**Hand-over note: replacement servo motors for the postal sorting centres**

I visited the central workshop of the national postal operator. Each parcel sorter has two brushless servo motors: a larger one on an oil-filled gearbox and a smaller one on a diverter. Spares have run out. The operator will tender for 400 of each size a year.

| | Larger | Smaller |
|---|---|---|
| Torque, stall / peak | 3.4 / 10.2 Nm | 2.3 / 6.8 Nm |
| Top speed | 4,000 rpm | 5,000 rpm |
| Radial load at mid-shaft | 500 N | 250 N |
| Mounting flange: pilot j6, bolt circle, holes | 110, 145, 10 mm | 80, 100, 7 mm |
| Shaft end, k6 | 19 x 50 mm | 14 x 30 mm |
| Key; centre thread | 6 x 6 x 40; M6 | 5 x 5 x 20; M4 |
| Length behind mounting face | 240 mm | 250 mm |
| Width | 135 mm | 100 mm |
| Mass | 8.5 kg | 5.5 kg |
| Power receptacle, MS3102 | 20-4P | 18-10P |

- Cables drop from above. Without their plugs, nothing may stand more than 90 mm above the shaft axis.
- Feedback receptacle: MS3102 20-29P on both.
- The existing drives stay: 230 V mains, 325 V bus, 10 A continuous and 30 A peak (crest values). They expect 2,000 lines, an index, commutation signals for six poles, and a normally closed over-temperature contact.
- IP65, with gear oil at the larger flange. Halls reach 40 °C and there is no cooling supply.
- Bearings: 20,000 hours at top speed and full radial load.
- Mounting screws (M8, M6, plain washers) go in from behind the flange.
- The operator's fitters must be able to change the feedback device without soldering.

Price decides the tender. Aim for €1,400 a pair.

We have milling, turning, grinding, sheet metal, presses, coil winding and a paint line. Founders, extruders, moulders, forgers, heat treaters and platers are within a day's drive.

**Design reasoning**

## What reaches the shafts

The radial load acts ahead of the front bearing, which therefore carries more than the load itself.

- Larger: 500 N x (111.5 + 45) / 111.5 = 702 N
- Smaller: 250 N x (126 + 32.5) / 126 = 314 N

Six poles at 4,000 and 5,000 rpm give 200 and 250 Hz in the iron, so the stators are built of 0.5 mm sheets.

## Torque within the mounting screws

At an air-gap shear of 16 kPa, torque is 16,000 x π/2 x bore² x length.

- Larger: 48 mm bore, 60 mm stack, 3.5 Nm
- Smaller: 35 mm bore, 76 mm stack, 2.3 Nm

A 60 mm stack in the smaller motor would need a 39.4 mm bore and, in proportion, an 81 mm stator. The M6 washers hold the housing's corner faces to 42.85 mm from the axis, leaving 2.35 mm there. The rear body bolts, 42 mm out, would break into the bore that the shield's O-ring seals. So the smaller motor is long and slim, with a 72 mm stator. The larger one's is 100 mm.

Both bodies have notched corners. The housing's 45° face in each notch clears a plain washer by about 1.15 mm. With only 0.15 mm, less than an extrusion's usual tolerance, some bodies would foul the washers. The shield, encoder plate and cover stand 1 mm further out, where no washer lies. The smaller housing's wall is 6.6 mm at its thinnest there, which leaves room for 2 mm dowels.

## Choices that set the layout

| Question | Taken | Rejected | Reason |
|---|---|---|---|
| Housing | Extruded section, bored | Pressure die casting | Two costly dies for 400 a year each; 1° of draft over 128 mm takes 2.2 mm from a 3.5 mm wall |
| Cooling | Fins | Rear fan | About 25 mm of length is left, which a 25 mm fan fills with no room for its inlet |
| Feedback | Complete hollow-shaft encoder | Bare disc and reading head | The operator's fitters would have to centre the disc and set its gap |
| Smaller motor's receptacles | Box astride the cover | One behind the other | Flanges of 38 + 35 mm exceed the 60 mm cover, which could not keep the common length |
| | | Square cover without notches | Stands in line with all four mounting screws |

The larger cover has a 79.4 mm flat top, and its two receptacles span 79 mm. The smaller top is 53 mm wide for a span of 77.5 mm, hence the box.

## Winding and heat

Nine full-pitch coils lie in 18 slots. The larger motor has 42 turns of 1.06 mm wire per coil, the smaller 27 of 0.95 mm. Copper fills about 45% of the room inside the liners. Estimated constants are 0.5 and 0.28 Nm/A.

- Stall current: 3.4 / 0.5 = 6.8 A and 2.3 / 0.28 = 8.2 A
- Peak current: 20.4 and 24.3 A
- Back-EMF at top speed: about 240 and 170 V on the 325 V bus

Hot phase resistances of about 0.87 and 0.70 Ω give stall losses of 1.5 x I² x R = 60 and 70 W. Fins roughly double the housing's surface, to about 0.102 and 0.085 m². At 8 W/m²K the housings alone would rise 74 and 103 K. The smaller motor therefore relies on its cover and flange to carry heat away too. Without them, 40 + 103 = 143 °C would undo its shrink fit, so their share has to be worked out before release. A 150 °C thermostat sits on each winding.

## Holding the stator without screws

The stack is shrunk into the housing, 0.18 or 0.14 mm tight. At 200 °C the larger bore grows 0.41 mm, enough to drop over the stack. After tolerances at least 0.12 or 0.09 mm remains, which is lost at 0.12 / (100 x 11e-6) = 109 K or 0.09 / (72 x 11e-6) = 114 K above room temperature, near 130 °C. The rear mouth is 0.5 mm wider, so the stack does not score the O-ring's face.

## Rotor and bearings

Magnet arcs are glued to a steel core in three or four rings, staggered through one slot pitch against cogging. At 4,000 rpm a 9 g magnet pulls 34 N on 347 mm² of glue, or 0.1 MPa. A 0.3 mm glass band backs up the glue and leaves 0.5 mm of running clearance.

The larger front bearing is a 6204: (12,700 / 702)³ million turns is about 24,700 hours at 4,000 rpm. A 6203 would last about 10,500. The smaller motor's 6202 reaches about 48,000. The rear bearings, 6203 and 6201, carry 202 and 64 N.

The front bearing is fixed by a keeper and a circlip. The rear one slides under a wave spring of 100 or 60 N, so the shaft can lengthen. In the larger shaft the circlip groove, 19 mm across, sees 500 N x 38 mm, or 28 MPa in bending. Even four times that, for the sharp notch, is under half of C45's fatigue strength of about 250 MPa.

## Keeping oil and water out

A lip seal faces outward in the flange. It runs on plain C45 at up to 4.2 m/s, where DIN 3760 asks for 55 HRC, so the shaft's seal track must be induction hardened. Five O-rings close the body joints and flat gaskets lie under the receptacles and the box. The screws that hold these end in blind holes.

## Materials and processes

| Pieces | Material | Process and what it asks |
|---|---|---|
| Housing, cover | 6063-T6 | Extruded; constant section, cross features machined |
| Flange, rear shield, encoder plate | 6061-T6 | Turned and milled, the flange's pilot ground; round fits on one axis |
| Connector box | 6061-T6 | Milled |
| Rear plate | 5052-H32 | Laser cut, counterbored |
| Laminations | M400-50A | Stamped, bonded, ground as a stack |
| Slot liners, wedges | PET, class F grade | Cut; liners hot folded |
| Shaft | C45 | Turned, ground; seal track to be induction hardened |
| Rotor core | 11SMnPb30 | Turned |
| Balance rings | 6061-T6 | Turned |
| Keeper | Spring steel | Laser cut |
| Encoder tether | Stainless 301 | Laser cut, bent |
| Gaskets | NBR | Cut from sheet |

Bearings, seals, magnets, encoder, connectors and fasteners are bought. One encoder, tether, motor plug and pair of dowel sizes serve both motors.

## Leads and encoder changes

Phase and thermostat leads pass through a sleeve to a six-way socket on the encoder plate. Its plug and the encoder's hang on loops from the receptacles. With the rear plate off, a fitter pulls both plugs, unscrews the earth lug and lifts off the cover. No joint is unsoldered.

The encoder's collar clamps a round 6 mm stub at any angle. To set commutation, direct current holds the rotor while the loose hub is turned and clamped. Slots in the tether trim about 6° each way.

## Order of assembly

1. Bond, grind, line, wind and varnish the stator; drop the hot housing over it.
2. Build and balance the rotor, fit its bearings, and screw the flange to the front one.
3. Insert the rotor; bolt on flange and rear shield.
4. Add wave spring, encoder plate, encoder and motor socket.
5. Push on the wired cover, connect from the rear, and close it.
6. Press in the shaft seal and key.

## Check against the brief

| Target | Verdict |
|---|---|
| Stall torque at 40 °C | To be tested, smaller motor first |
| Peak torque, top speed | To be tested, once saturation and the winding's voltage drop are worked out |
| Drive current | Continuous met by estimate: 8.2 of 10 A. Peak not shown: 24.3 of 30 A leaves out saturation |
| Radial load, 20,000 h | Fatigue life met by calculation: 24,700 h at the worst bearing. Grease life isn't shown: the grease must be chosen for the bearings' measured running temperature |
| Length | Met: 214.5 of 240 mm and 224.5 of 250 mm over the screw heads |
| Width | Met: 121 of 135 mm and 89 of 100 mm |
| Height above axis | Met: 76.8 and 74.3 of 90 mm |
| Mass | About 7.3 of 8.5 kg and 4.6 of 5.5 kg by estimate; to be weighed |
| Mounting flange | Met: pilots 110 and 80, circles 145 and 100, holes 10 and 7 mm. Both pilots are ground to j6 after turning, which adds an operation to each flange. At h7 they could have 0.07 mm play in an H7 register; at j6 it is 0.035 + 0.009 = 0.044 mm at most |
| Shaft ends, keys, receptacles, feedback signals, thermostat contact | Met: 19 x 50 and 14 x 30 mm, k6, M6 and M4; 6 x 6 x 40 and 5 x 5 x 20; 20-4P, 18-10P and 20-29P; 2,000 lines, index, six poles; normally closed. The operator must be asked which contact carries what |
| Mounting screws from behind | Met: 50 - 6 - 42.85 = 1.15 mm is left beside the M6 washers, and as much beside the M8. On the smaller, the box stands 155 mm behind the flange in line with the upper two, which need a short key |
| IP65, gear oil | To be tested. The flange bolts' recesses cut into the pilot, so only the bolts' heads and sealant keep oil from the joint outside the O-ring; if it weeps, deeper recesses must take sealing washers |
| Encoder change without soldering | Met; commutation must be reset. On the smaller motor the lead socket can stand 14 mm in front of the collar's screw, which then needs a cut-down key |
| €1,400 a pair | Not costed, which must be done before the tender; extruded bodies and the shared encoder, tether and plugs serve it |

The shrink fit has little heat in hand. If the smaller housing nears 130 °C in the stall test, or its encoder passes the 120 °C it is rated for, its stack must grow into the 25 mm of length left, so that less current gives the 2.3 Nm, and the test be repeated.

design.py (build123d, millimetres) builds the pieces and their assembly, and ends with product, the parts list, where each made piece names the folder of its shop programs. Its other words: bodies: what moves as one, the first standing still; joins: how the copies of a body hold; joints: a tree, each at 0 in the pose drawn; cables: drawn only; order: each copy with the way it comes from, and how far; show: about six seconds of the product at work; stands: false if it is held, hung or bolted down; mounted: what a wall, door or bench holds; carries: the load of its use; yearly: how many are made in a year; spec: the ratings, loads, sizes and flows of such a product; drives: what moves each axis; tools: tool points with their payload; tolerances: datums, sizes and fits that matter, by piece. Part 1 of 2:

FILE: design.py
"""H-series brushless servo motors: the 121 mm frame (H-4030) and the 89 mm frame (H-3016), side by side.

In a motor's own frame z runs along the shaft from the mounting face to the rear, and y points up.
A piece that comes in both sizes takes the frame f, LARGE or SMALL.
"""

import math
from itertools import accumulate

from build123d import *


# ---------------------------------------------------------------- sizes of both frames

PITCH = {3: 0.5, 4: 0.7, 5: 0.8, 6: 1.0}
CLEARANCE = {3: 3.4, 4: 4.5, 5: 5.5}
COUNTERBORE = {3: (6, 3.5), 4: (7.5, 4.5), 5: (9.5, 5.5)}  # across, deep

EDGE = 0.5  # chamfer
SEAM = 0.4  # chamfer on the edges of the smooth band, which shows its three seams
LEAD_IN = 1  # chamfer of a bore that an O-ring enters
PLAY = 0.08  # off a spigot's diameter
JOURNAL_FIT = 0.01  # k5
KEY_FIT = 0.03  # P9
RUBBER_FIT = 0.2  # on the outside of the shaft seal and the lead sleeve

PILOT_H, RELIEF_H = 3, 0.5
FLANGE_CORNER_R = 5
NOTCH_R, FIN_TIP_R = 3.5, 0.8
FIN_GROOVES = 8  # on each face
SHIELD_T, COVER_L = 13, 60

REAR_PLATE_T, REAR_PLATE_SINK = 3, 1.5
SPIGOT_L, REGISTER_L = 6, 7
MOUTH = 0.5  # by which the housing is wider behind the stator's seat
CORD, GLAND_W, GLAND_H, GLAND_Z = 2, 2.7, 1.5, 1.5  # O-ring, its groove, and the groove's distance from the shoulder
GASKET_T, GASKET_GAP = 1, 0.85  # as cut, and as squeezed
DOWEL_D, DOWEL_OUT = 2, 5  # the dowels only clock the pieces, and stand at least 1.5 d from each face of the small frame's corner wall
DOWEL_PRESS, DOWEL_SLIP = DOWEL_D - 0.02, DOWEL_D + 0.2  # reamed and drilled
FRONT_DOWEL_L, REAR_DOWEL_L, DOWEL_ANGLE = 12, 30, 225
SEAL_W, CLAMP_GAP = 7, 0.2  # the keeper is a spring, which its screws draw down over this gap
SPRING_GAP, SPRING_SET, SPRING_BOSS = 2, 0.7, 1.5
TROUGH_H = 10  # room for the leads in the rear shield
POCKETS, POCKET_ARC = 6, 36  # between the flange's ribs
LEAD_HOLE_D, SLEEVE_BORE, SLEEVE_COLLAR, SLEEVE_BARB = 8, 6.6, (9.5, 1), 0.3
PLATE_SCREW_ANGLES, EARTH_ANGLE = (135, 315), 240
PLATE_BORE = 16
PRY_W, PRY_IN, PRY_H, PRY_R = 8, 3.5, 1.5, 2.5  # two slots in which a screwdriver lifts the cover off its O-ring
WASHER_T, SERRATED_T = 0.5, 0.4
LUG_D, LUG_T, LUG_REACH, LUG_H = 8, 0.8, 7, 12

SLOTS, POLES = 18, 6
LAMINATION_T = 0.5
TOOTH_TIP, SLOT_CORNER_R = 1.3, 0.65
LINER_T, WEDGE_T, CUFF, PAPER_T = 0.25, 0.5, 2.5, 0.18
LIP_GAP = 0.03  # between the two lips of a liner, filled by the varnish
STAGGER = 0.12  # allowed on each wall of a slot for the stacking, and filled by the varnish
COIL_SPAN, KNUCKLE, COIL_FOOT, COIL_RISE = 360 / POLES, 6.8, 3, 7
STATOR_TURN = -10  # brings the ends of the phases to the top
PHASES = {"U": (2, 0), "V": (1, 40), "W": (0, 80)}  # tier from the bore outward, and angle of the first slot
SEPARATORS = {"U": "outer separator", "V": "middle separator", "W": "inner separator"}
THERMOSTAT_D, THERMOSTAT_H, THERMOSTAT_ANGLE = 9, 4, 32
SPLICE, SPLICE_ANGLE = (4, 10, 3), 145
AIR_GAP, BAND_T, MAGNET_ARC, RING_T = 0.5, 0.3, 50, 5
KEY_ANGLE, KEY_START = 45, 3

# MS3102 receptacles by shell size (MIL-DTL-5015): flange square, hole spacing, and coupling thread 1 1/4-18 or 1 1/8-18 UNEF
SHELLS = {20: (38, 29.4, 31.75), 18: (35, 27, 28.58)}
SHELL_FLANGE_T, SHELL_H, SHELL_CAVITY = 2.4, 21.4, 14.5
SHELL_BACK_D, WELL_D = {20: 28.6, 18: 25.4}, {20: 29.5, 18: 26.5}  # rear barrel, 1 1/8 or 1 inch, and the panel hole for it
SHELL_BACK_L, CUP_L = 4.5, 3.5
RECEPTACLE_X = 20.5
RECEPTACLE_THREAD, BOX_THREAD = 6, 6  # blind, so that no screw leads into the motor
POWER_PIN_D, SIGNAL_PIN_D = 2.4, 1.6
POWER_PINS, SIGNAL_PINS = [(4, 5.3, 45)], [(11, 8.3, 90), (5, 4.2, 90), (1, 0, 0)]  # rings: count, radius, first angle

BOX_W, BOX_L, BOX_TOP, BOX_CORNER_R, BOX_GAP = 86, 56, 52, 3, 0.3
BOX_OPENING, BOX_OPENING_R, BOX_ROOF, WELL_FLOOR = (49, 20), 5.5, 4, 2.5
BOX_RECESS_L = 31  # for the gasket
BOX_SCREWS = (48, 44)  # across and along, clear of the cover's O-ring groove

# Hollow-shaft encoder on its tether, measured from the rear face of the encoder plate
ENCODER_D, ENCODER_L, ENCODER_PAD_D, ENCODER_PAD_H, ENCODER_THREAD = 37, 20, 6, 1, 7
ENCODER_PADS = [(0, 14.5), (0, -14.5)]
NECK_D, STUB_D, STUB_Z, STUB_END = 10, 6, 5.5, 22
HUB_D, HUB_END, COLLAR_D, COLLAR_Z, COLLAR_L, COLLAR_SLIT = 12, 30, 20, 6, 7, 1
CLAMP_X, CLAMP_SEAT = 6.5, 2.5  # axis of the clamp screw, and the face under its head
TETHER_T, TETHER_H, TETHER_BEND_R, TETHER_BORE = 0.3, 14, 1.2, 22.5
TETHER_W, TETHER_LEG_W, TETHER_LEG_X, TETHER_TOE_X, TETHER_CORNER_R = 38, 18, 20, 31, 2
ENCODER_SCREW_R, TETHER_SLOT_L = 26, 9  # the slots trim the commutation by 6 degrees each way
PLUG, PLUG_X, PLUG_IN, PLUG_PITCH = (3.6, 12.5, 7), 10, 4, 2

# Connector of the stator's leads, over the lead sleeve
MOTOR_PLUG, MOTOR_PLUG_IN, MOTOR_PITCH, MOTOR_LATCH = (13.8, 9.6, 20), 10, 4.2, (3.4, 1)
SOCKET_H, SOCKET_WALL, SOCKET_ROOM, SOCKET_EARS, SOCKET_SCREW_X = 30, 1, 12, (30, 7, 2.5), 11.5


class Frame:
    """The sizes that differ between the frames, each given as (large, small)."""

    def __init__(self, name):
        def size(large, small):
            return large if name == "Large" else small

        self.name = name

        # Outside
        self.side = size(121, 89)
        self.flange_t = size(15.5, 11)
        self.pilot_d = size(110, 80)
        self.mount_pcd = size(145, 100)
        self.mount_d = size(10, 7)
        self.relief_d = size(96, 68)
        self.recess_d = size(47, 35)
        self.housing_l = size(112.5, 128)
        self.plate_t = size(8, 7)
        self.field = size(40.5, 27.5)  # half the width of a finned face
        self.notch = size(50.5, 34.5)  # where the 45 degree face meets the ledge
        self.housing_notch = self.notch - 1.4  # sets the housing's face 1 mm nearer the axis, clear of the ISO 7089 washer of an M8 or M6 mounting screw
        self.fin_pitch = size(9.3, 6.2)
        self.groove_w = size(5.3, 3.2)
        self.groove_depths = size((5.5, 7, 10.5, 11), (5, 6, 8, 5.5))  # from the middle outward
        self.flat = size(54.5, 39)  # the cover's top
        self.receptacle_z = size(184, 194)
        self.seat_y = size(self.flat, BOX_TOP)
        self.power_shell = size(20, 18)
        self.bolt, self.bolt_l = size((5, 20), (4, 16))
        self.bolt_r, self.bolt_angle = size((56, 52), (42, 57))
        self.shaft_d, self.shaft_l = size((19, 50), (14, 30))
        self.shaft_limits = size((0.002, 0.015), (0.001, 0.012))  # k6
        self.pilot_limits = size((-0.009, 0.013), (-0.007, 0.012))  # j6
        self.key_w, self.key_l, self.keyway_h = size((6, 40, 3.5), (5, 20, 3))  # DIN 6885 A
        self.centre_tap, self.centre_l = size((6, 16), (4, 10))

        # Body
        self.stator_d = size(100, 72)
        self.front_register_d = self.stator_d - 2
        self.mouth_d = self.stator_d + MOUTH
        self.profile_bore = self.stator_d - 3.5
        self.ring_bore = self.stator_d - size(7, 6)
        self.cover_bore = self.stator_d - size(9, 6)
        self.shrink_fit = size(0.18, 0.14)
        self.diagonal_r = size(57.5, 39.5)
        self.lead_r = size(37, 25.5)
        self.front_boss_d = size(68, 50)
        self.rear_boss_d = size(47, 37)
        self.rear_boss_h = size(3, 1)
        self.pocket_r, self.pocket_w, self.pocket_floor = size((40, 10, 8), (29, 5, 7))

        # Bearings and seal
        self.front_bearing = size(("6204", 20, 47, 14, 28.6), ("6202", 15, 35, 11, 21.4))  # bore, outside, width, inner ring
        self.rear_bearing = size(("6203", 17, 40, 12, 24.4), ("6201", 12, 32, 10, 18.4))
        self.front_bearing_z = size(13, 12)
        self.seal_d, self.throat_d = size((35, 30), (28, 24))
        self.clip_groove_d, self.clip_t = size((19, 1.2), (14.3, 1))  # DIN 471
        self.keeper_t, self.keeper_r = size((2.5, 29), (2, 21))
        self.spring_t, self.spring_free, self.preload = size((0.5, 3.6, 100), (0.35, 3.3, 60))  # thickness, free height, and newtons in its gap
        self.keeper_screw, self.keeper_screw_l = size((4, 10), (3, 8))

        # Stator and rotor
        self.bore_d = size(48, 35)
        self.stack_z, self.stack_l = size((52.5, 60), (45, 76))
        self.tooth_w, self.slot_mouth, self.slot_bottom = size((4.4, 2.2, 40), (3.2, 2, 29.5))
        self.end_turn, self.tier_w = size((17, 5.8), (15, 3.6))
        self.turns, self.wire_d, self.coil_grams = size((42, 1.06, 83), (27, 0.95, 43))
        self.core_d, self.seat_d = size((40, 25), (28, 18))
        self.core_fit = size(0.04, 0.035)  # on the seat, which is ground to h5; the core is reamed H7 and pressed on oiled
        self.collar_d, self.rear_collar_d = size((28, 22), (21, 16))
        self.magnet_rings = size(3, 4)
        self.balance_bore = self.seat_d - size(0.03, 0.02)  # tighter than the core, since aluminium grows more than the shaft

        # Ratings
        self.stall_nm, self.peak_nm, self.rpm, self.side_load = size((3.4, 10.2, 4000, 500), (2.3, 6.8, 5000, 250))

        # Stations along the shaft
        self.shield_z = self.flange_t + self.housing_l
        self.plate_z = self.shield_z + SHIELD_T
        self.cover_z = self.plate_z + self.plate_t
        self.rear_z = self.cover_z + COVER_L
        self.seal_z = self.front_bearing_z - SEAL_W - 2.5
        self.keeper_z = self.front_bearing_z + self.front_bearing[3]
        self.spring_z = self.plate_z - SPRING_BOSS - SPRING_GAP
        self.rear_bearing_z = self.spring_z - self.rear_bearing[3]
        self.winding_end = self.stack_z + self.stack_l + self.end_turn

        self.laminations = round(self.stack_l / LAMINATION_T)
        self.slot_top = self.bore_d / 2 + TOOTH_TIP
        self.liner_top = self.slot_top + STAGGER + WEDGE_T
        self.coil_top = self.liner_top + 2 * LINER_T + LIP_GAP
        self.magnet_d = self.bore_d - 2 * (AIR_GAP + BAND_T)
        self.magnet_l = self.stack_l / self.magnet_rings
        self.front_cord_d = self.front_register_d - 2 * GLAND_H
        self.rear_cord_d = self.stator_d - 2 * GLAND_H
        self.shoulder_d = self.front_bearing[2] - size(6, 5)

        # Hole patterns
        across, up = polar(self.bolt_r, self.bolt_angle)
        self.mount_holes = [polar(self.mount_pcd / 2, 45 + 90 * k) for k in range(4)]
        self.front_bolts = [polar(self.bolt_r, self.bolt_angle + 90 * k) for k in range(4)]
        self.rear_bolts = rectangle(2 * across, 2 * up)
        self.cover_screws = rectangle(2 * up, 2 * across)
        self.plate_screws = [polar(self.diagonal_r, a) for a in PLATE_SCREW_ANGLES]
        self.keeper_screws = [polar(self.keeper_r, 90 + 120 * k) for k in range(3)]
        self.dowel = polar(self.diagonal_r, DOWEL_ANGLE)
        self.earth = polar(self.lead_r, EARTH_ANGLE)
        self.socket_screws = [(x, self.lead_r) for x in (-SOCKET_SCREW_X, SOCKET_SCREW_X)]
        self.pry_slots = [((self.field + self.notch) / math.sqrt(2), 45), (self.side / 2, 270)]  # the face's distance from the axis, and its angle
        self.receptacles = [(-RECEPTACLE_X, self.power_shell), (RECEPTACLE_X, 20)]  # power, feedback

        # Where it lies
        x, y, turn = size((0, 0, 0), (41, -171, 3.5))
        self.origin = Location((x, y, self.side / 2), (0, 0, turn)) * Plane.YZ.location

    def at(self, z, xy=(0, 0), turn=0):
        """A place on the motor, with z to the rear."""
        return self.origin * Pos(*xy, z) * Rot(0, 0, turn)

    def on_top(self, y, x=0):
        """A place over the cover, with z upward."""
        return self.origin * Pos(x, y, self.receptacle_z) * Rot(-90, 0, 0)

    def point(self, x, y, z):
        return [round(v, 4) for v in (self.origin * Pos(x, y, z)).position]

    def way(self, x, y, z):
        return [round(v, 6) for v in (self.origin * Pos(x, y, z)).position - self.origin.position]

    def tier(self, phase):
        """Inner and outer radius of a phase's end turns."""
        inner = self.coil_top + PHASES[phase][0] * (self.tier_w + 2 * PAPER_T)
        return inner, inner + self.tier_w


def polar(r, angle):
    return r * math.cos(math.radians(angle)), r * math.sin(math.radians(angle))


def rectangle(w, h):
    return [(w / 2, h / 2), (-w / 2, h / 2), (-w / 2, -h / 2), (w / 2, -h / 2)]


def pins(rings):
    return [polar(r, first + 360 * k / count) for count, r, first in rings for k in range(count)]


LARGE, SMALL = FRAMES = Frame("Large"), Frame("Small")
ENCODER_SCREWS = [(ENCODER_SCREW_R, 0), (-ENCODER_SCREW_R, 0)]
ENCODER_Z = TETHER_H + ENCODER_PAD_H
UPWARD = (Align.CENTER, Align.CENTER, Align.MIN)

# ---------------------------------------------------------------- sketches and features


def chamfered(corners):
    """A line through corners (r, z); a third number is that corner's chamfer."""
    points = []
    for k, (r, z, *leg) in enumerate(corners):
        if leg:
            for r1, z1, *_ in (corners[k - 1], corners[k + 1]):
                share = leg[0] / math.dist((r, z), (r1, z1))
                points.append((r + (r1 - r) * share, z + (z1 - z) * share))
        else:
            points.append((r, z))
    return points


def rounded(corners, plane=Plane.XY):
    """A sketch through corners (x, y); a third number is that corner's radius."""
    with BuildSketch(plane) as sketch:
        Polygon(*[c[:2] for c in corners], align=None)
        for x, y, *radius in corners:
            if radius:
                fillet(sketch.vertices().sort_by_distance((x, y, 0))[0], radius[0])
    return sketch.sketch


def section(*lines):
    """The half section of a round piece."""
    return rounded([point for line in lines for point in line], Plane.XZ)


def gland(root_d, z):
    """Section of an O-ring groove in a spigot."""
    return section([(root_d / 2, z), (root_d / 2 + CORD, z), (root_d / 2 + CORD, z + GLAND_W), (root_d / 2, z + GLAND_W)])


def face_gland(bore, z):
    """Sketch of an O-ring groove in a face."""
    with BuildSketch(Plane.XY.offset(z)) as sketch:
        Circle(bore / 2 + GLAND_W)
        Circle(bore / 2, mode=Mode.SUBTRACT)
    return sketch.sketch


def drill_depth(d, thread):
    return thread + 3 * PITCH[d]


def tapped(d, thread):
    """Blind tapped holes at the current locations."""
    Hole(d / 2, thread)
    Hole((d - PITCH[d]) / 2, drill_depth(d, thread))


def counterbored(d):
    CounterBoreHole(CLEARANCE[d] / 2, COUNTERBORE[d][0] / 2, COUNTERBORE[d][1])


def from_rear(z, points):
    return [Location((x, y, z)) for x, y in points]


def from_front(z, points):
    return [Location((x, y, z), (180, 0, 0)) for x, y in points]


def body_corners(f, half, top, notch=None):
    """The notched square of the body: half wide, and top high above the axis."""
    a, c = f.field, notch or f.notch
    right = [(a, -half, FIN_TIP_R), (a, -c, NOTCH_R), (c, -a, NOTCH_R), (half, -a, FIN_TIP_R),
             (half, a, FIN_TIP_R), (c, a, NOTCH_R), (a, c, NOTCH_R), (a, top, FIN_TIP_R)]
    return right + [(-x, y, r) for x, y, r in reversed(right)]


def profile(f, top, bore, notch=None):
    """The extruded section. Its top is finned if it is as high as the other faces, and flat if it is lower."""
    half = f.side / 2
    with BuildSketch() as sketch:
        add(rounded(body_corners(f, half, top, notch)))
        for face in (0, 180, 270) if top < half else (0, 90, 180, 270):
            for k in range(FIN_GROOVES):
                place = k - (FIN_GROOVES - 1) / 2
                with Locations(Rot(0, 0, face) * Pos(half, place * f.fin_pitch)):
                    SlotOverall(2 * f.groove_depths[int(abs(place))], f.groove_w, mode=Mode.SUBTRACT)
        tips = [v for v in sketch.vertices() if max(abs(v.X), abs(v.Y)) > half - 0.01 and min(abs(v.X), abs(v.Y)) < f.field - 2 * FIN_TIP_R]
        fillet(tips, FIN_TIP_R)
        Circle(bore / 2, mode=Mode.SUBTRACT)
    return sketch.sketch


def receptacle_screws(f):
    """The eight screws of both receptacles, seen from above."""
    return [(x + dx, dy) for x, shell in f.receptacles for dx, dy in rectangle(SHELLS[shell][1], SHELLS[shell][1])]


# ---------------------------------------------------------------- body


def flange_front(f):
    return chamfered([(f.relief_d / 2 + RELIEF_H, -PILOT_H), (f.pilot_d / 2, -PILOT_H, EDGE), (f.pilot_d / 2, 0)])


def flange_rear(f):
    spigot, end, boss = (f.front_register_d - PLAY) / 2, f.flange_t + SPIGOT_L, f.keeper_z - CLAMP_GAP
    return chamfered([(spigot, f.flange_t), (spigot, end, EDGE), (f.front_boss_d / 2, end), (f.front_boss_d / 2, boss, EDGE), (f.keeper_r, boss)])


def flange_recess(f):
    """From the pilot's face to the throat behind the seal."""
    floor, seat = -PILOT_H + RELIEF_H, f.seal_z + SEAL_W
    return chamfered([(f.relief_d / 2 + RELIEF_H, -PILOT_H), (f.relief_d / 2, floor), (f.recess_d / 2, floor, EDGE), (f.recess_d / 2, f.seal_z),
                      (f.seal_d / 2, f.seal_z, EDGE), (f.seal_d / 2, seat), (f.throat_d / 2, seat), (f.throat_d / 2, seat + 1)])


def flange_seat(f):
    """From the bearing boss to the throat. The shoulder bears on the outer ring only."""
    seat, boss, throat = f.front_bearing[2] / 2, f.keeper_z - CLAMP_GAP, f.seal_z + SEAL_W + 1
    return chamfered([(seat + 1, boss), (seat, boss, EDGE), (seat, f.front_bearing_z), (f.shoulder_d / 2, f.front_bearing_z), (f.shoulder_d / 2, throat)])


def make_flange(f):
    with BuildPart() as flange:
        with BuildSketch():
            RectangleRounded(f.side, f.side, FLANGE_CORNER_R)
        extrude(amount=f.flange_t)
        revolve(section([(0, -PILOT_H)], flange_front(f), flange_rear(f), [(0, f.keeper_z - CLAMP_GAP)]))
        revolve(section([(0, -PILOT_H)], flange_recess(f), flange_seat(f)[::-1], [(0, f.keeper_z - CLAMP_GAP)]), mode=Mode.SUBTRACT)
        revolve(gland(f.front_cord_d, f.flange_t + GLAND_Z), mode=Mode.SUBTRACT)
        with Locations(*f.mount_holes):
            Hole(f.mount_d / 2)
        with Locations(*from_front(0, f.front_bolts)):
            counterbored(f.bolt)
        with BuildSketch(Plane.XY.offset(f.pocket_floor)):  # pockets between six ribs
            with PolarLocations(0, POCKETS):
                SlotArc(Edge.make_circle(f.pocket_r, start_angle=-POCKET_ARC / 2, end_angle=POCKET_ARC / 2), f.pocket_w)
        extrude(amount=f.keeper_z, mode=Mode.SUBTRACT)
        with Locations(*from_rear(f.keeper_z - CLAMP_GAP, f.keeper_screws)):
            tapped(f.keeper_screw, f.keeper_screw_l)
        with Locations(*from_rear(f.flange_t, [f.dowel])):
            Hole(DOWEL_PRESS / 2, FRONT_DOWEL_L - DOWEL_OUT)
    return flange.part


def housing_bore(f):
    """From the rear: the mouth, which guides the stack in without its scoring the O-ring's face, the stator's seat, its shoulder, and the flange's register."""
    mouth, seat, register, shoulder = f.mouth_d / 2, f.stator_d / 2, f.front_register_d / 2, f.stack_z - f.flange_t
    seat_end = shoulder + f.stack_l + EDGE
    return [(mouth + LEAD_IN, f.housing_l), (mouth, f.housing_l - LEAD_IN), (mouth, seat_end + LEAD_IN), (seat, seat_end),
            (seat, shoulder), (register, shoulder - (seat - register)), (register, LEAD_IN), (register + LEAD_IN, 0)]


def make_housing(f):
    with BuildPart() as housing:
        extrude(profile(f, f.side / 2, f.profile_bore, f.housing_notch), amount=f.housing_l)
        revolve(section(housing_bore(f), [(0, 0), (0, f.housing_l)]), mode=Mode.SUBTRACT)
        with Locations(*from_front(0, f.front_bolts), *from_rear(f.housing_l, f.rear_bolts)):
            tapped(f.bolt, 3 * f.bolt + 2)
        with Locations(*from_front(0, [f.dowel]), *from_rear(f.housing_l, [f.dowel])):
            Hole(DOWEL_SLIP / 2, DOWEL_OUT + 1)
    return housing.part


def shield_spigot(f):
    spigot = (f.mouth_d - PLAY) / 2
    return chamfered([(f.ring_bore / 2 + EDGE, -SPIGOT_L), (spigot, -SPIGOT_L, EDGE), (spigot, 0)])


def shield_bore(f):
    """From the front: inside the spigot, the boss, and the seat in which the rear bearing slides."""
    ring, seat = f.ring_bore / 2, (f.rear_bearing[2] + JOURNAL_FIT) / 2
    return chamfered([(ring + EDGE, -SPIGOT_L), (ring, EDGE - SPIGOT_L), (ring, -f.rear_boss_h), (seat, -f.rear_boss_h, EDGE), (seat, SHIELD_T - EDGE), (seat + EDGE, SHIELD_T)])


def make_shield(f):
    with BuildPart() as shield:
        extrude(rounded(body_corners(f, f.side / 2, f.side / 2)), amount=SHIELD_T)
        chamfer(shield.edges().filter_by(Plane.XY), SEAM)
        revolve(section([(0, -SPIGOT_L)], shield_spigot(f), [(0, 0)]))
        revolve(section([(0, -SPIGOT_L)], shield_bore(f), [(0, SHIELD_T)]), mode=Mode.SUBTRACT)
        revolve(gland(f.mouth_d - 2 * GLAND_H, -GLAND_Z - GLAND_W), mode=Mode.SUBTRACT)
        with BuildSketch(Plane.XY.offset(TROUGH_H)):
            Circle(f.ring_bore / 2)
            Circle(f.rear_boss_d / 2, mode=Mode.SUBTRACT)
        extrude(amount=-TROUGH_H - SPIGOT_L, mode=Mode.SUBTRACT)
        extrude(face_gland(f.front_cord_d, SHIELD_T), amount=-GLAND_H, mode=Mode.SUBTRACT)  # under the encoder plate
        with Locations(*from_rear(SHIELD_T, f.rear_bolts)):
            counterbored(f.bolt)
        for d, points in ((4, f.cover_screws), (3, f.plate_screws), (DOWEL_PRESS, [f.dowel]), (LEAD_HOLE_D, [(0, f.lead_r)])):
            with Locations(*points):
                Hole(d / 2)
    return shield.part


def plate_boss(f):
    """It enters the rear bearing's seat and bears on the wave spring."""
    boss = (f.rear_bearing[2] - PLAY) / 2
    return chamfered([(PLATE_BORE / 2, -SPRING_BOSS), (boss, -SPRING_BOSS, 0.3), (boss, 0)])


def plate_spigot(f):
    spigot, end = (f.stator_d - PLAY) / 2, f.plate_t + SPIGOT_L
    return chamfered([(f.ring_bore / 2 + EDGE, end), (spigot, end, EDGE), (spigot, f.plate_t)])


def plate_bore(f):
    ring, end, bore = f.ring_bore / 2, f.plate_t + SPIGOT_L, PLATE_BORE / 2
    return chamfered([(ring + EDGE, end), (ring, end - EDGE), (ring, f.plate_t), (bore, f.plate_t, 0.3), (bore, -SPRING_BOSS)])


def make_encoder_plate(f):
    with BuildPart() as plate:
        extrude(rounded(body_corners(f, f.side / 2, f.flat)), amount=f.plate_t)
        chamfer(plate.edges().filter_by(Plane.XY), SEAM)
        revolve(section([(0, -SPRING_BOSS)], plate_boss(f), [(0, 0)]))
        revolve(section([(0, f.plate_t + SPIGOT_L)], plate_spigot(f), [(0, f.plate_t)]))
        revolve(section([(0, f.plate_t + SPIGOT_L)], plate_bore(f), [(0, -SPRING_BOSS)]), mode=Mode.SUBTRACT)
        revolve(gland(f.rear_cord_d, f.plate_t + GLAND_Z), mode=Mode.SUBTRACT)
        with Locations(*from_rear(f.plate_t, f.plate_screws)):
            counterbored(3)
        for d, points in ((CLEARANCE[4], f.cover_screws), (DOWEL_SLIP, [f.dowel]), (LEAD_HOLE_D, [(0, f.lead_r)]), (3, ENCODER_SCREWS + f.socket_screws), (4, [f.earth])):
            with Locations(*points):
                Hole(d / 2)
        with BuildSketch(Plane.XY.offset(f.plate_t)):
            with Locations(*[Rot(0, 0, angle) * Pos(r, 0) for r, angle in f.pry_slots]):
                RectangleRounded(2 * PRY_IN, PRY_W, PRY_R)
        extrude(amount=-PRY_H, mode=Mode.SUBTRACT)
    return plate.part


def cover_register(f):
    r = f.stator_d / 2
    return [(r + LEAD_IN, 0), (r, LEAD_IN), (r, REGISTER_L), (f.cover_bore / 2, REGISTER_L + r - f.cover_bore / 2)]


def make_cover(f):
    top = Plane((0, f.flat, f.receptacle_z - f.cover_z), x_dir=(1, 0, 0), z_dir=(0, 1, 0))
    with BuildPart() as cover:
        extrude(profile(f, f.flat, f.cover_bore), amount=COVER_L)
        extrude(face_gland(f.rear_cord_d, COVER_L), amount=-GLAND_H, mode=Mode.SUBTRACT)  # under the rear plate
        revolve(section([(0, 0)], cover_register(f), [(0, cover_register(f)[-1][1])]), mode=Mode.SUBTRACT)
        with Locations(*f.cover_screws):
            Hole(CLEARANCE[4] / 2)
        with Locations(*from_front(0, [f.dowel])):
            Hole(DOWEL_SLIP / 2, DOWEL_OUT + 1)
        with BuildSketch(top):  # the way for the leads
            if f is LARGE:
                for x, shell in f.receptacles:
                    with Locations((x, 0)):
                        Circle(WELL_D[shell] / 2)
            else:
                RectangleRounded(*BOX_OPENING, BOX_OPENING_R)
        extrude(amount=-f.flat / 2, mode=Mode.SUBTRACT)
        with Locations(top), Locations(*(receptacle_screws(f) if f is LARGE else rectangle(*BOX_SCREWS))):
            tapped(3, RECEPTACLE_THREAD if f is LARGE else BOX_THREAD)
    return cover.part


def rear_corners(f):
    return body_corners(f, f.flat + 1, f.flat)


def make_rear_plate(f):
    """Closes the cover, inside the tips of its fins."""
    with BuildPart() as plate:
        extrude(rounded(rear_corners(f)), amount=REAR_PLATE_T)
        with Locations(*from_rear(REAR_PLATE_T, f.cover_screws)):
            CounterBoreHole(CLEARANCE[4] / 2, COUNTERBORE[4][0] / 2, REAR_PLATE_SINK)
    return plate.part


def make_keeper(f):
    with BuildPart() as keeper:
        Cylinder(f.front_boss_d / 2, f.keeper_t, align=UPWARD)
        Hole(f.shoulder_d / 2)
        with Locations(*f.keeper_screws):
            Hole(CLEARANCE[f.keeper_screw] / 2)
    return keeper.part


# ---------------------------------------------------------------- connector box and receptacles

BOX_H = BOX_TOP - SMALL.flat
BOX_SKIRT = SMALL.field + BOX_GAP - SMALL.flat
SADDLE_X, SADDLE_SLOPE = SMALL.field + BOX_GAP, SMALL.notch - SMALL.field + 0.5


def make_box():
    """Straddles the small cover. Two bare lands at z = 0, before and behind the gasket, bear on the cover's bare top: they earth the box and set the squeeze."""
    with BuildPart() as box:
        with BuildSketch(Plane.XY.offset(BOX_SKIRT)):
            RectangleRounded(BOX_W, BOX_L, BOX_CORNER_R)
        extrude(amount=BOX_H - BOX_SKIRT)
        chamfer(box.edges().group_by(Axis.Z)[-1], EDGE)
        saddle = [(SADDLE_X + SADDLE_SLOPE, BOX_SKIRT), (SADDLE_X, BOX_SKIRT + SADDLE_SLOPE), (SADDLE_X, 0)]
        extrude(rounded(saddle + [(-x, z) for x, z in reversed(saddle)], Plane.XZ), amount=BOX_L, both=True, mode=Mode.SUBTRACT)
        with BuildSketch():
            RectangleRounded(2 * SADDLE_X, BOX_RECESS_L, BOX_OPENING_R)
        extrude(amount=GASKET_GAP, mode=Mode.SUBTRACT)
        with BuildSketch():
            RectangleRounded(*BOX_OPENING, BOX_OPENING_R)
        extrude(amount=BOX_H - BOX_ROOF, mode=Mode.SUBTRACT)
        for x, shell in SMALL.receptacles:
            with Locations((x, 0, BOX_H)):
                Hole(WELL_D[shell] / 2, BOX_H - WELL_FLOOR)
        with Locations(*from_rear(BOX_H, receptacle_screws(SMALL))):
            tapped(3, RECEPTACLE_THREAD)
        with Locations(*from_rear(BOX_H, rectangle(*BOX_SCREWS))):
            counterbored(3)
    return box.part


BOX_GASKET = (2 * SADDLE_X - 0.6, BOX_RECESS_L - 0.6)


def make_box_gasket():
    with BuildPart() as gasket:
        with BuildSketch():
            RectangleRounded(*BOX_GASKET, BOX_OPENING_R)
            RectangleRounded(*BOX_OPENING, BOX_OPENING_R, mode=Mode.SUBTRACT)
        extrude(amount=GASKET_T)
    return gasket.part


def shell_flange(shell):
    side, holes, _ = SHELLS[shell]
    with BuildSketch() as sketch:
        RectangleRounded(side, side, (side - holes) / 2)
        with GridLocations(holes, holes, 2, 2):
            Circle(CLEARANCE[3] / 2, mode=Mode.SUBTRACT)
    return sketch.sketch


def make_receptacle_gasket(shell):
    with BuildPart() as gasket:
        extrude(shell_flange(shell), amount=GASKET_T)
        Hole(WELL_D[shell] / 2)
    return gasket.part


def make_receptacle(shell, rings, pin_d):
    """Shell and insert of an MS3102 box receptacle."""
    thread, barrel = SHELLS[shell][2] / 2, SHELL_BACK_D[shell] / 2
    plain, mouth, insert = thread - 0.9, thread - 2.4, SHELL_H - SHELL_CAVITY
    with BuildPart() as receptacle:
        extrude(shell_flange(shell), amount=SHELL_FLANGE_T)
        revolve(section([(0, -SHELL_BACK_L), (barrel - EDGE, -SHELL_BACK_L), (barrel, EDGE - SHELL_BACK_L), (barrel, 1), (plain, 1), (plain, 4.5), (thread, 5.4), (thread, SHELL_H - 3),
                         (plain, SHELL_H - 2.1), (plain, SHELL_H - 0.4), (plain - 0.4, SHELL_H), (mouth + 0.3, SHELL_H), (mouth, SHELL_H - 0.3), (mouth, insert), (0, insert)]))
        with Locations((0, mouth, insert)):  # polarising key
            Box(2.2, 2.4, SHELL_CAVITY - 1, align=UPWARD)
        with Locations(*pins(rings)):
            Hole(pin_d / 2)
    return receptacle.part


def make_contact(d):
    """A pin with its solder cup."""
    tip, cup = SHELL_H - 3, d / 2 + 0.4
    with BuildPart() as contact:
        revolve(section([(0, -SHELL_BACK_L - CUP_L), (cup, -SHELL_BACK_L - CUP_L), (cup, -SHELL_BACK_L), (d / 2, -SHELL_BACK_L), (d / 2, tip, 0.4 * d), (0, tip)]))
    return contact.part


# ---------------------------------------------------------------- stator


def slot_half(f, x, inset=0):
    """Half the slot's width at x from the axis, between parallel teeth."""
    half = math.pi / SLOTS
    return x * math.tan(half) - (f.tooth_w / 2 + inset) / math.cos(half)


def slot_corners(f, top, inset=0):
    bottom, r = f.slot_bottom - inset, SLOT_CORNER_R - inset
    return [(top, -slot_half(f, top, inset)), (bottom, -slot_half(f, bottom, inset), r), (bottom, slot_half(f, bottom, inset), r), (top, slot_half(f, top, inset))]


def slot_punch(f):
    inside, mouth = f.bore_d / 2 - 1, f.slot_mouth / 2
    return [(inside, -mouth), (f.slot_top, -mouth), *slot_corners(f, f.slot_top), (f.slot_top, mouth), (inside, mouth)]


def make_lamination(f):
    with BuildPart() as lamination:
        with BuildSketch():
            Circle((f.stator_d + f.shrink_fit) / 2)
            Circle(f.bore_d / 2, mode=Mode.SUBTRACT)
            with PolarLocations(0, SLOTS):
                add(rounded(slot_punch(f)), mode=Mode.SUBTRACT)
        extrude(amount=LAMINATION_T)
    return lamination.part


def liner_lip(f):
    """How far each lip reaches past the middle of the slot."""
    return round(slot_half(f, f.liner_top, STAGGER) - SLOT_CORNER_R, 1)


def liner_face(f, depth):
    """One face of the film, from the tip of the outer lip round the slot to the tip of the inner one."""
    inset, r = STAGGER + depth, SLOT_CORNER_R - STAGGER - depth
    outer, inner, bottom = f.liner_top + depth, f.coil_top - LINER_T + depth, f.slot_bottom - inset
    return [(outer, liner_lip(f)), (outer, -slot_half(f, outer, inset), r), (bottom, -slot_half(f, bottom, inset), r),
            (bottom, slot_half(f, bottom, inset), r), (inner, slot_half(f, inner, inset), r), (inner, -liner_lip(f))]


def make_liner(f):
    """Closed round the coil: its two creased lips spring aside for the wire, and then lap one over the other under the wedge."""
    with BuildPart() as liner:
        extrude(rounded(liner_face(f, 0) + liner_face(f, LINER_T)[::-1]), amount=f.stack_l + 2 * CUFF, dir=(0, 0, 1))
    return liner.part


def wedge_size(f):
    return round(2 * slot_half(f, f.slot_top, STAGGER), 1), f.stack_l + 2 * CUFF


def make_wedge(f):
    with BuildPart() as wedge:
        Box(*wedge_size(f), WEDGE_T, align=UPWARD)
    return wedge.part


def make_coil(f, phase):
    """Two sides in slots a pole apart. Their knuckles pass under the other phases' paper, and rise to an arch in the phase's own tier."""
    (inner, outer), first = f.tier(phase), f.coil_top
    half, knee, under = f.stack_l / 2, COIL_RISE - 1.5, COIL_RISE - PAPER_T
    knuckle = [(first, COIL_FOOT), (f.slot_bottom, COIL_FOOT), (max(f.slot_bottom, outer), knee), (outer, under), (outer, COIL_RISE), (inner, COIL_RISE), (inner, under), (first, knee)]
    arch = [(inner, COIL_RISE), (outer, COIL_RISE), (outer, f.end_turn, 1.5), (inner, f.end_turn, 1.5)]
    with BuildPart() as coil:
        with BuildSketch():
            with Locations(Rot(0, 0, 0), Rot(0, 0, COIL_SPAN)):
                add(rounded(slot_corners(f, f.coil_top, STAGGER + LINER_T)))
        extrude(amount=half + COIL_FOOT)
        for corners, start, arc in ((knuckle, 0, 0), (knuckle, COIL_SPAN, 0), (arch, 0, COIL_SPAN)):
            revolve(rounded(corners, Plane.XZ).moved(Location((0, 0, half), (0, 0, start - KNUCKLE))), revolution_arc=arc + 2 * KNUCKLE)
        mirror(about=Plane.XY)
    return coil.part


def make_tube(bore, outside, length):
    with BuildPart() as tube:
        Cylinder(outside / 2, length, align=UPWARD)
        Hole(bore / 2)
    return tube.part


def make_separator(f, phase):
    """Aramid paper folded round one arch: up both its sides, and underneath, where the other phases' knuckles cross. The stack's face is z = 0."""
    (inner, outer), under = f.tier(phase), COIL_RISE - PAPER_T
    channel = [(inner - PAPER_T, under), (outer + PAPER_T, under), (outer + PAPER_T, f.end_turn), (outer, f.end_turn),
               (outer, COIL_RISE), (inner, COIL_RISE), (inner, f.end_turn), (inner - PAPER_T, f.end_turn)]
    riser = [(inner, under), (outer, under), (outer, COIL_RISE), (inner, COIL_RISE)]
    with BuildPart() as paper:
        revolve(section(channel).rotate(Axis.Z, -COIL_SPAN / 2 - KNUCKLE), revolution_arc=COIL_SPAN + 2 * KNUCKLE)
        for side in (-1, 1):
            revolve(section(riser).rotate(Axis.Z, side * COIL_SPAN / 2 - KNUCKLE), revolution_arc=2 * KNUCKLE, mode=Mode.SUBTRACT)
    return paper.part


def make_thermostat():
    with BuildPart() as thermostat:
        Cylinder(THERMOSTAT_D / 2, THERMOSTAT_H, align=UPWARD)
        fillet(thermostat.edges().sort_by(Axis.Z)[-1], 1)
    return thermostat.part


def make_block(size):
    with BuildPart() as block:
        Box(*size, align=UPWARD)
    return block.part


def make_sleeve(f):
    """Its collar lies on the encoder plate, and its barb springs out in the rear shield's trough."""
    (collar_d, collar_t), r, end = SLEEVE_COLLAR, (LEAD_HOLE_D + RUBBER_FIT) / 2, TROUGH_H - SHIELD_T - f.plate_t - 0.2
    with BuildPart() as sleeve:
        revolve(section([(0, end - 1), (r - 0.3, end - 1), (LEAD_HOLE_D / 2 + SLEEVE_BARB, end), (r, end), (r, 0), (collar_d / 2, 0), (collar_d / 2, collar_t), (0, collar_t)]))
        Hole(SLEEVE_BORE / 2)
    return sleeve.part


def make_motor_socket():
    """Stands on the encoder plate by two ears. The leads spread out from the sleeve in its hollow foot."""
    w, h, _ = MOTOR_PLUG
    with BuildPart() as socket:
        with BuildSketch():
            RectangleRounded(w + 2 * SOCKET_WALL, h + 2 * SOCKET_WALL, SOCKET_WALL)
        extrude(amount=SOCKET_H)
        with BuildSketch():
            SlotOverall(*SOCKET_EARS[:2])
            with GridLocations(2 * SOCKET_SCREW_X, 0, 2, 1):
                Circle(CLEARANCE[3] / 2, mode=Mode.SUBTRACT)
        extrude(amount=SOCKET_EARS[2])
        Box(w, h, SOCKET_ROOM, align=UPWARD, mode=Mode.SUBTRACT)
        with Locations((0, 0, SOCKET_H - MOTOR_PLUG_IN)):
            add(make_motor_plug(), mode=Mode.SUBTRACT)
    return socket.part


def make_motor_plug():
    with BuildPart() as plug:
        Box(*MOTOR_PLUG, align=UPWARD)
        with Locations((0, (MOTOR_PLUG[1] + MOTOR_LATCH[1]) / 2)):  # latch, which also keys it
            Box(*MOTOR_LATCH, MOTOR_PLUG[2], align=UPWARD)
    return plug.part


def make_lug():
    with BuildPart() as lug:
        with BuildSketch():
            Circle(LUG_D / 2)
            Rectangle(4, LUG_REACH, align=(Align.CENTER, Align.MAX))
            Circle(2.15, mode=Mode.SUBTRACT)
        extrude(amount=LUG_T)
        with Locations((0, -LUG_REACH)):
            Cylinder(2.2, LUG_H, align=UPWARD)
    return lug.part


# ---------------------------------------------------------------- rotor


def shaft_front(f):
    """From the drive end to the collar: shaft end, seal track and front journal."""
    end, journal, collar = (f.shaft_d + JOURNAL_FIT) / 2, (f.front_bearing[1] + JOURNAL_FIT) / 2, f.collar_d / 2
    return chamfered([(f.centre_tap, -f.shaft_l), (end, -f.shaft_l, 1), (end, -1), (journal, 0), (journal, f.keeper_z), (collar, f.keeper_z, EDGE), (collar, f.stack_z - RING_T)])


def shaft_rear(f):
    """From the collar back: seat of the core, rear journal, neck and encoder stub."""
    seat, collar, journal = (f.seat_d + f.core_fit) / 2, f.rear_collar_d / 2, (f.rear_bearing[1] + JOURNAL_FIT) / 2
    seat_end, hub_z, stub = f.stack_z + f.stack_l + RING_T + 1, f.cover_z + STUB_Z, (STUB_D - 0.02) / 2
    return chamfered([(f.collar_d / 2, f.stack_z - RING_T), (seat, f.stack_z - RING_T), (seat, seat_end, EDGE), (collar, seat_end), (collar, f.rear_bearing_z, 0.3),
                      (journal, f.rear_bearing_z), (journal, f.spring_z + EDGE, EDGE), (NECK_D / 2, f.spring_z + EDGE), (NECK_D / 2, hub_z, 0.3),
                      (stub, hub_z), (stub, f.cover_z + STUB_END, 0.3), (2, f.cover_z + STUB_END)])


def keyway(f):
    return f.key_l + 0.2, f.key_w - KEY_FIT


def keyway_z(f):
    return KEY_START + f.key_l / 2 - f.shaft_l


def make_shaft(f):
    groove_w, end = f.clip_t + 0.1, f.cover_z + STUB_END
    with BuildPart() as shaft:
        revolve(section([(0, -f.shaft_l)], shaft_front(f), shaft_rear(f)[1:], [(0, end)]))
        with BuildSketch(Plane.XY.offset(f.front_bearing_z)):  # circlip groove
            Circle(f.collar_d / 2)
            Circle(f.clip_groove_d / 2, mode=Mode.SUBTRACT)
        extrude(amount=-groove_w, mode=Mode.SUBTRACT)
        with BuildSketch(Plane((0, f.shaft_d / 2 - f.keyway_h, keyway_z(f)), x_dir=(0, 0, 1), z_dir=(0, 1, 0))):
            SlotOverall(*keyway(f))
        extrude(amount=f.key_w, mode=Mode.SUBTRACT)
        with Locations(*from_front(-f.shaft_l, [(0, 0)])):
            tapped(f.centre_tap, f.centre_l)
    return shaft.part


def make_key(f):
    with BuildPart() as key:
        with BuildSketch():
            SlotOverall(f.key_l, f.key_w)
        extrude(amount=f.key_w)
        chamfer(key.edges().group_by(Axis.Z)[-1], 0.3)
    return key.part


def make_sleeve_on_shaft(bore, outside, length):
    with BuildPart() as sleeve:
        Cylinder(outside / 2, length, align=UPWARD)
        Hole(bore / 2)
        chamfer([e for e in sleeve.edges().filter_by(GeomType.CIRCLE) if e.radius < outside / 2 - 1], EDGE)
    return sleeve.part


def make_core(f):
    """Carries the magnets' flux."""
    return make_sleeve_on_shaft(f.seat_d, f.core_d, f.stack_l)


def make_balance_ring(f):
    return make_sleeve_on_shaft(f.balance_bore, f.magnet_d, RING_T)


def make_magnet(f):
    with BuildPart() as magnet:
        revolve(section([(f.core_d / 2, 0), (f.magnet_d / 2, 0), (f.magnet_d / 2, f.magnet_l - 0.1), (f.core_d / 2, f.magnet_l - 0.1)]), revolution_arc=MAGNET_ARC)
    return magnet.part


def ball_row(bearing, play=0.0):
    """Section of the balls' track."""
    _, bore, outside, width, _ = bearing
    with BuildSketch(Plane.XZ) as track:
        with Locations(((bore + outside) / 4, width / 2)):
            Circle(0.15 * (outside - bore) + play)
    return track.sketch


def make_inner_ring(bearing):
    _, bore, _, width, ring = bearing
    with BuildPart() as inner:
        revolve(section(chamfered([(ring / 2, 0), (bore / 2, 0, 0.6), (bore / 2, width, 0.6), (ring / 2, width)])))
        revolve(ball_row(bearing, 0.04), mode=Mode.SUBTRACT)
    return inner.part


def make_outer_ring(bearing):
    """With its two seals, and its balls as one row."""
    _, bore, outside, width, ring = bearing
    lip, land, r = ring / 2 + 0.3, (outside - ring + bore) / 2, outside / 2
    front = [(land, 1.3), (lip, 1.3), (lip, 0.4), (land, 0.4), (land, 0), (r, 0, 0.6)]
    with BuildPart() as outer:
        revolve(section(chamfered(front + [(x, width - z, *leg) for x, z, *leg in reversed(front)])))
        revolve(ball_row(bearing))
    return outer.part


def make_circlip(f):
    inside = f.clip_groove_d / 2
    with BuildPart() as clip:
        with BuildSketch():
            with Locations((0, -0.5)):
                Circle(inside + 2)
            with Locations(polar(inside + 1.8, 75), polar(inside + 1.8, 105)):
                Circle(1.9)
                Circle(0.85, mode=Mode.SUBTRACT)
            Circle(inside, mode=Mode.SUBTRACT)
            Rectangle(1.5, 2 * inside, align=(Align.CENTER, Align.MIN), mode=Mode.SUBTRACT)
        extrude(amount=f.clip_t)
    return clip.part


def make_wave_spring(f):
    """Three waves, f.spring_free high as bought. They are drawn pressed down to SPRING_SET over the gap that they stand in"""
    outside, rise = f.rear_bearing[2] / 2 - 0.3, (SPRING_GAP + SPRING_SET - f.spring_t) / 2
    inner, outer = (Edge.make_spline([(*polar(r, a), rise * (1 + math.cos(math.radians(3 * a)))) for a in range(0, 360, 10)], periodic=True) for r in (outside - 3, outside))
    with BuildPart() as spring:
        add(Solid.extrude(Face.make_surface_from_curves(inner, outer), (0, 0, f.spring_t)))
    return spring.part


def make_seal(f):
    """A radial lip seal to DIN 3760. It goes in greased and back first, so that its lip faces the water and oil outside."""
    shaft, r = f.front_bearing[1] / 2, (f.seal_d + RUBBER_FIT) / 2
    with BuildPart() as seal:
        revolve(section([(shaft + 0.6, 0), (r - 0.3, 0), (r, 0.3), (r, SEAL_W - 0.6), (r - 0.6, SEAL_W), (r - 1.6, SEAL_W), (r - 1.6, 1.6), (shaft + 1.8, 1.6),
                         (shaft + 1.8, 6), (shaft + 0.7, 6), (shaft - 0.15, 5), (shaft + 0.6, 3)]))
    return seal.part


def make_o_ring(bore):
    with BuildPart() as ring:
        Torus((bore + CORD) / 2, CORD / 2)
    return ring.part


# ---------------------------------------------------------------- encoder


def make_encoder_body():
    """The case of the bought encoder, with two pads for the tether and a keyed socket. Its bearings, disc and board are inside."""
    rear = ENCODER_Z + ENCODER_L
    with BuildPart() as body:
        with Locations((0, 0, ENCODER_Z)):
            Cylinder(ENCODER_D / 2, ENCODER_L, align=UPWARD)
        chamfer(body.edges().filter_by(GeomType.CIRCLE), EDGE)
        with Locations(*from_rear(TETHER_H, ENCODER_PADS)):
            Cylinder(ENCODER_PAD_D / 2, ENCODER_PAD_H, align=UPWARD)
        with Locations(*from_front(TETHER_H, ENCODER_PADS)):
            tapped(3, ENCODER_THREAD)
        with Locations(*from_front(ENCODER_Z, [(0, 0)])):
            Hole((HUB_D + PLAY) / 2, HUB_END + EDGE - ENCODER_Z)
        with Locations((PLUG_X, 0, rear - PLUG_IN)):
            add(make_plug(), mode=Mode.SUBTRACT)
    return body.part


def clamp_place():
    """Under the head of the clamp screw, with z along it."""
    return Location((CLAMP_X, CLAMP_SEAT, COLLAR_Z + COLLAR_L / 2), (-90, 0, 0))


def make_hub():
    """The encoder's hollow shaft. Its slit collar grips the round stub at any angle."""
    collar_end = COLLAR_Z + COLLAR_L
    with BuildPart() as hub:
        revolve(section(chamfered([(0, STUB_END + 2), (STUB_D / 2, STUB_END + 2), (STUB_D / 2, COLLAR_Z, EDGE), (COLLAR_D / 2, COLLAR_Z),
                                   (COLLAR_D / 2, collar_end), (HUB_D / 2, collar_end), (HUB_D / 2, HUB_END), (0, HUB_END)])))
        with Locations((COLLAR_D / 4, 0, COLLAR_Z)):
            Box(COLLAR_D / 2, COLLAR_SLIT, COLLAR_L, align=UPWARD, mode=Mode.SUBTRACT)
        with Locations((COLLAR_D / 4, 0, collar_end)):  # frees the jaws
            Box(COLLAR_D / 2, COLLAR_D, COLLAR_SLIT, align=UPWARD, mode=Mode.SUBTRACT)
        with Locations(clamp_place()):
            Cylinder(COUNTERBORE[3][0] / 2, COLLAR_D / 2, align=UPWARD, mode=Mode.SUBTRACT)
            Hole(CLEARANCE[3] / 2, CLAMP_SEAT)
            Hole(1.5, COLLAR_D)
    return hub.part


def tether_outline(toe):
    """Seen from the rear, with its toes so far from the axis."""
    right = [(ENCODER_PAD_D, -TETHER_W / 2), (TETHER_LEG_X - 4, -TETHER_LEG_W / 2), (toe, -TETHER_LEG_W / 2),
             (toe, TETHER_LEG_W / 2), (TETHER_LEG_X - 4, TETHER_LEG_W / 2), (ENCODER_PAD_D, TETHER_W / 2)]
    return [(x, y, TETHER_CORNER_R) for x, y in right] + [(-x, -y, TETHER_CORNER_R) for x, y in right]


def make_tether():
    """A bridge of spring strip: stiff about the axis, while it lets the encoder ride on the shaft."""
    inside, outside, leg = TETHER_BEND_R, TETHER_BEND_R + TETHER_T, TETHER_LEG_X
    right = [(leg, TETHER_H - TETHER_T, inside), (leg, 0, outside), (TETHER_TOE_X, 0), (TETHER_TOE_X, TETHER_T), (leg + TETHER_T, TETHER_T, inside), (leg + TETHER_T, TETHER_H, outside)]
    with BuildPart() as tether:
        extrude(rounded(right + [(-x, *rest) for x, *rest in reversed(right)], Plane.XZ), amount=TETHER_W / 2, both=True)
        with BuildSketch():
            add(rounded(tether_outline(TETHER_TOE_X)))
            Circle(TETHER_BORE / 2, mode=Mode.SUBTRACT)
            with Locations(*ENCODER_PADS):
                Circle(CLEARANCE[3] / 2, mode=Mode.SUBTRACT)
            with Locations(*ENCODER_SCREWS):
                SlotOverall(TETHER_SLOT_L, CLEARANCE[3], rotation=90, mode=Mode.SUBTRACT)
        extrude(amount=TETHER_H, mode=Mode.INTERSECT)
    return tether.part


def make_plug():
    with BuildPart() as plug:
        Box(*PLUG, align=UPWARD)
        with Locations((PLUG[0] / 2, -3)):  # polarising rib
            Box(1.4, 1.5, PLUG[2], align=UPWARD)
    return plug.part


# ---------------------------------------------------------------- fasteners


def shank(d, length):
    tip = 0.12 * d
    return [(0, -length), (d / 2 - tip, -length), (d / 2, tip - length), (d / 2, 0)]


def make_cap_screw(d, length):
    """ISO 4762."""
    head, key = {3: (5.5, 2.5), 4: (7, 3), 5: (8.5, 4)}[d]
    with BuildPart() as screw:
        revolve(section(shank(d, length), chamfered([(head / 2, 0), (head / 2, d, 0.1 * d), (0, d)])))
        with BuildSketch(Plane.XY.offset(d)):
            RegularPolygon(key / 2, 6, major_radius=False)
        extrude(amount=-0.55 * d, mode=Mode.SUBTRACT)
    return screw.part

def make_pan_screw(d, length):
    """ISO 7045."""
    head, height = {3: (5.6, 2.4), 4: (8, 3.1)}[d]
    with BuildPart() as screw:
        revolve(section(shank(d, length), [(head / 2, 0), (head / 2, height, 0.55 * height), (0, height)]))
        with BuildSketch(Plane.XY.offset(height)):
            Rectangle(d, 0.25 * d)
            Rectangle(0.25 * d, d)
        extrude(amount=-0.55 * height, mode=Mode.SUBTRACT)
    return screw.part


def make_serrated_washer():
    """DIN 6798 A for M3, pressed flat."""
    with BuildPart() as washer:
        with BuildSketch():
            Circle(3)
            Circle(1.6, mode=Mode.SUBTRACT)
            with PolarLocations(3, 9):
                Rectangle(1.4, 0.3, mode=Mode.SUBTRACT)
        extrude(amount=SERRATED_T)
    return washer.part


def make_dowel(length):
    with BuildPart() as dowel:
        Cylinder(DOWEL_D / 2, length, align=UPWARD)
        chamfer(dowel.edges().filter_by(GeomType.CIRCLE), 0.1 * DOWEL_D)
    return dowel.part


# ---------------------------------------------------------------- places


def in_slots(f, z):
    return [f.at(z, turn=STATOR_TURN + 360 * k / SLOTS) for k in range(SLOTS)]


def lamination_places(f):
    return [f.at(f.stack_z + k * LAMINATION_T, turn=STATOR_TURN) for k in range(f.laminations)]


def wedge_places(f):
    return [place * Plane.YZ.offset(f.liner_top - WEDGE_T).location for place in in_slots(f, f.stack_z + f.stack_l / 2)]


def coil_places(f, phase):
    return [f.at(f.stack_z + f.stack_l / 2, turn=STATOR_TURN + PHASES[phase][1] + 2 * COIL_SPAN * k) for k in range(POLES // 2)]


def separator_places(f, phase):
    middle = Rot(0, 0, COIL_SPAN / 2)
    return [coil * middle * end * Pos(0, 0, f.stack_l / 2) for coil in coil_places(f, phase) for end in (FORWARD, Location())]


def magnet_places(f):
    """Each ring is turned on by its share of a slot pitch, against cogging."""
    return [f.at(f.stack_z + ring * f.magnet_l + 0.05, turn=360 * pole / POLES + 360 / SLOTS * ring / f.magnet_rings) for ring in range(f.magnet_rings) for pole in range(POLES)]


def key_place(f):
    return f.at(keyway_z(f), turn=KEY_ANGLE) * Plane((0, f.shaft_d / 2 - f.keyway_h, 0), x_dir=(0, 0, 1), z_dir=(0, 1, 0)).location


def receptacle_place(f, side):
    return f.on_top(f.seat_y + GASKET_GAP, side * RECEPTACLE_X)


def receptacle_screw_places(f):
    return [f.on_top(f.seat_y + GASKET_GAP + SHELL_FLANGE_T) * Pos(*xy) for xy in receptacle_screws(f)]


def thermostat_xy(f):
    return polar(f.tier("V")[1] - 0.3, THERMOSTAT_ANGLE)


def splice_xy(f):
    return polar(f.tier("U")[0], SPLICE_ANGLE)


SQUEEZE = (GASKET_T - GASKET_GAP) / 2
FORWARD = Rot(180, 0, 0)
POWER, FEEDBACK = -1, 1
PLUG_Z, MOTOR_PLUG_Z = ENCODER_Z + ENCODER_L - PLUG_IN, SOCKET_H - MOTOR_PLUG_IN

if __name__ == "__main__":
    L, S = FRAMES

    def both(make, *sizes):
        return {f: make(f, *sizes) for f in FRAMES}

    lamination, liner, wedge, magnet, ring = both(make_lamination), both(make_liner), both(make_wedge), both(make_magnet), both(make_balance_ring)
    coil = {phase: both(make_coil, phase) for phase in PHASES}
    separator = {phase: both(make_separator, phase) for phase in PHASES}
    front_cord, rear_cord = {f: make_o_ring(f.front_cord_d) for f in FRAMES}, {f: make_o_ring(f.rear_cord_d) for f in FRAMES}
    bolt = {f: make_cap_screw(f.bolt, f.bolt_l) for f in FRAMES}
    keeper_screw = {f: make_pan_screw(f.keeper_screw, f.keeper_screw_l) for f in FRAMES}
    m3x6, m3x8, m4x6 = make_pan_screw(3, 6), make_pan_screw(3, 8), make_pan_screw(4, 6)
    m3x10, m3x14, m4x80 = make_cap_screw(3, 10), make_cap_screw(3, 14), make_cap_screw(4, 80)
    washer, spring_washer, serrated_washer = make_tube(3.2, 7, WASHER_T), make_tube(4.3, 9, WASHER_T), make_serrated_washer()
    feedback, gasket_20 = make_receptacle(20, SIGNAL_PINS, SIGNAL_PIN_D), make_receptacle_gasket(20)
    power_pin, signal_pin = make_contact(POWER_PIN_D), make_contact(SIGNAL_PIN_D)
    cord_z = GLAND_Z + GLAND_W / 2

    assembly = Compound(children=[
        L.at(0) * make_flange(L),  # Large flange-1
        L.at(L.flange_t) * make_housing(L),  # Large housing-1
        L.at(L.shield_z) * make_shield(L),  # Large rear shield-1
        L.at(L.plate_z) * make_encoder_plate(L),  # Large encoder plate-1
        L.at(L.cover_z) * make_cover(L),  # Large cover-1
        L.at(L.rear_z) * make_rear_plate(L),  # Large rear plate-1
        *[place * lamination[L] for place in lamination_places(L)],  # Large lamination
        *[place * liner[L] for place in in_slots(L, L.stack_z - CUFF)],  # Large slot liner
        *[place * wedge[L] for place in wedge_places(L)],  # Large slot wedge
        *[place * coil["U"][L] for place in coil_places(L, "U")],  # Large coil U
        *[place * coil["V"][L] for place in coil_places(L, "V")],  # Large coil V
        *[place * coil["W"][L] for place in coil_places(L, "W")],  # Large coil W
        *[place * separator["U"][L] for place in separator_places(L, "U")],  # Large outer separator
        *[place * separator["V"][L] for place in separator_places(L, "V")],  # Large middle separator
        *[place * separator["W"][L] for place in separator_places(L, "W")],  # Large inner separator
        L.at(0, turn=KEY_ANGLE) * make_shaft(L),  # Large shaft-1
        key_place(L) * make_key(L),  # Large key-1
        L.at(L.stack_z) * make_core(L),  # Large rotor core-1
        *[L.at(z) * ring[L] for z in (L.stack_z - RING_T, L.stack_z + L.stack_l)],  # Large balance ring
        *[place * magnet[L] for place in magnet_places(L)],  # Large magnet
        L.at(L.stack_z) * make_tube(L.magnet_d, L.magnet_d + 2 * BAND_T, L.stack_l),  # Large band-1
        L.at(L.front_bearing_z) * make_inner_ring(L.front_bearing),  # Large front bearing inner-1
        L.at(L.front_bearing_z) * make_outer_ring(L.front_bearing),  # Large front bearing outer-1
        L.at(L.rear_bearing_z) * make_inner_ring(L.rear_bearing),  # Large rear bearing inner-1
        L.at(L.rear_bearing_z) * make_outer_ring(L.rear_bearing),  # Large rear bearing outer-1
        L.at(L.front_bearing_z - L.clip_t) * make_circlip(L),  # Large circlip-1
        L.at(L.keeper_z) * make_keeper(L),  # Large keeper-1
        *[L.at(L.keeper_z + L.keeper_t, xy) * keeper_screw[L] for xy in L.keeper_screws],  # Large keeper screw
        L.at(L.spring_z - SPRING_SET / 2) * make_wave_spring(L),  # Large wave spring-1
        L.at(L.seal_z + SEAL_W) * FORWARD * make_seal(L),  # Large shaft seal-1
        *[L.at(z) * front_cord[L] for z in (L.flange_t + cord_z, L.plate_z - GLAND_H / 2)],  # Large inner O-ring
        *[L.at(z) * rear_cord[L] for z in (L.shield_z - cord_z, L.cover_z + cord_z, L.rear_z - GLAND_H / 2)],  # Large outer O-ring
        *[L.at(COUNTERBORE[L.bolt][1], xy) * FORWARD * bolt[L] for xy in L.front_bolts],  # Large flange bolt
        *[L.at(L.plate_z - COUNTERBORE[L.bolt][1], xy) * bolt[L] for xy in L.rear_bolts],  # Large shield bolt
        L.at(L.cover_z, (0, L.lead_r)) * make_sleeve(L),  # Large lead sleeve-1
        receptacle_place(L, POWER) * make_receptacle(L.power_shell, POWER_PINS, POWER_PIN_D),  # Large power receptacle-1
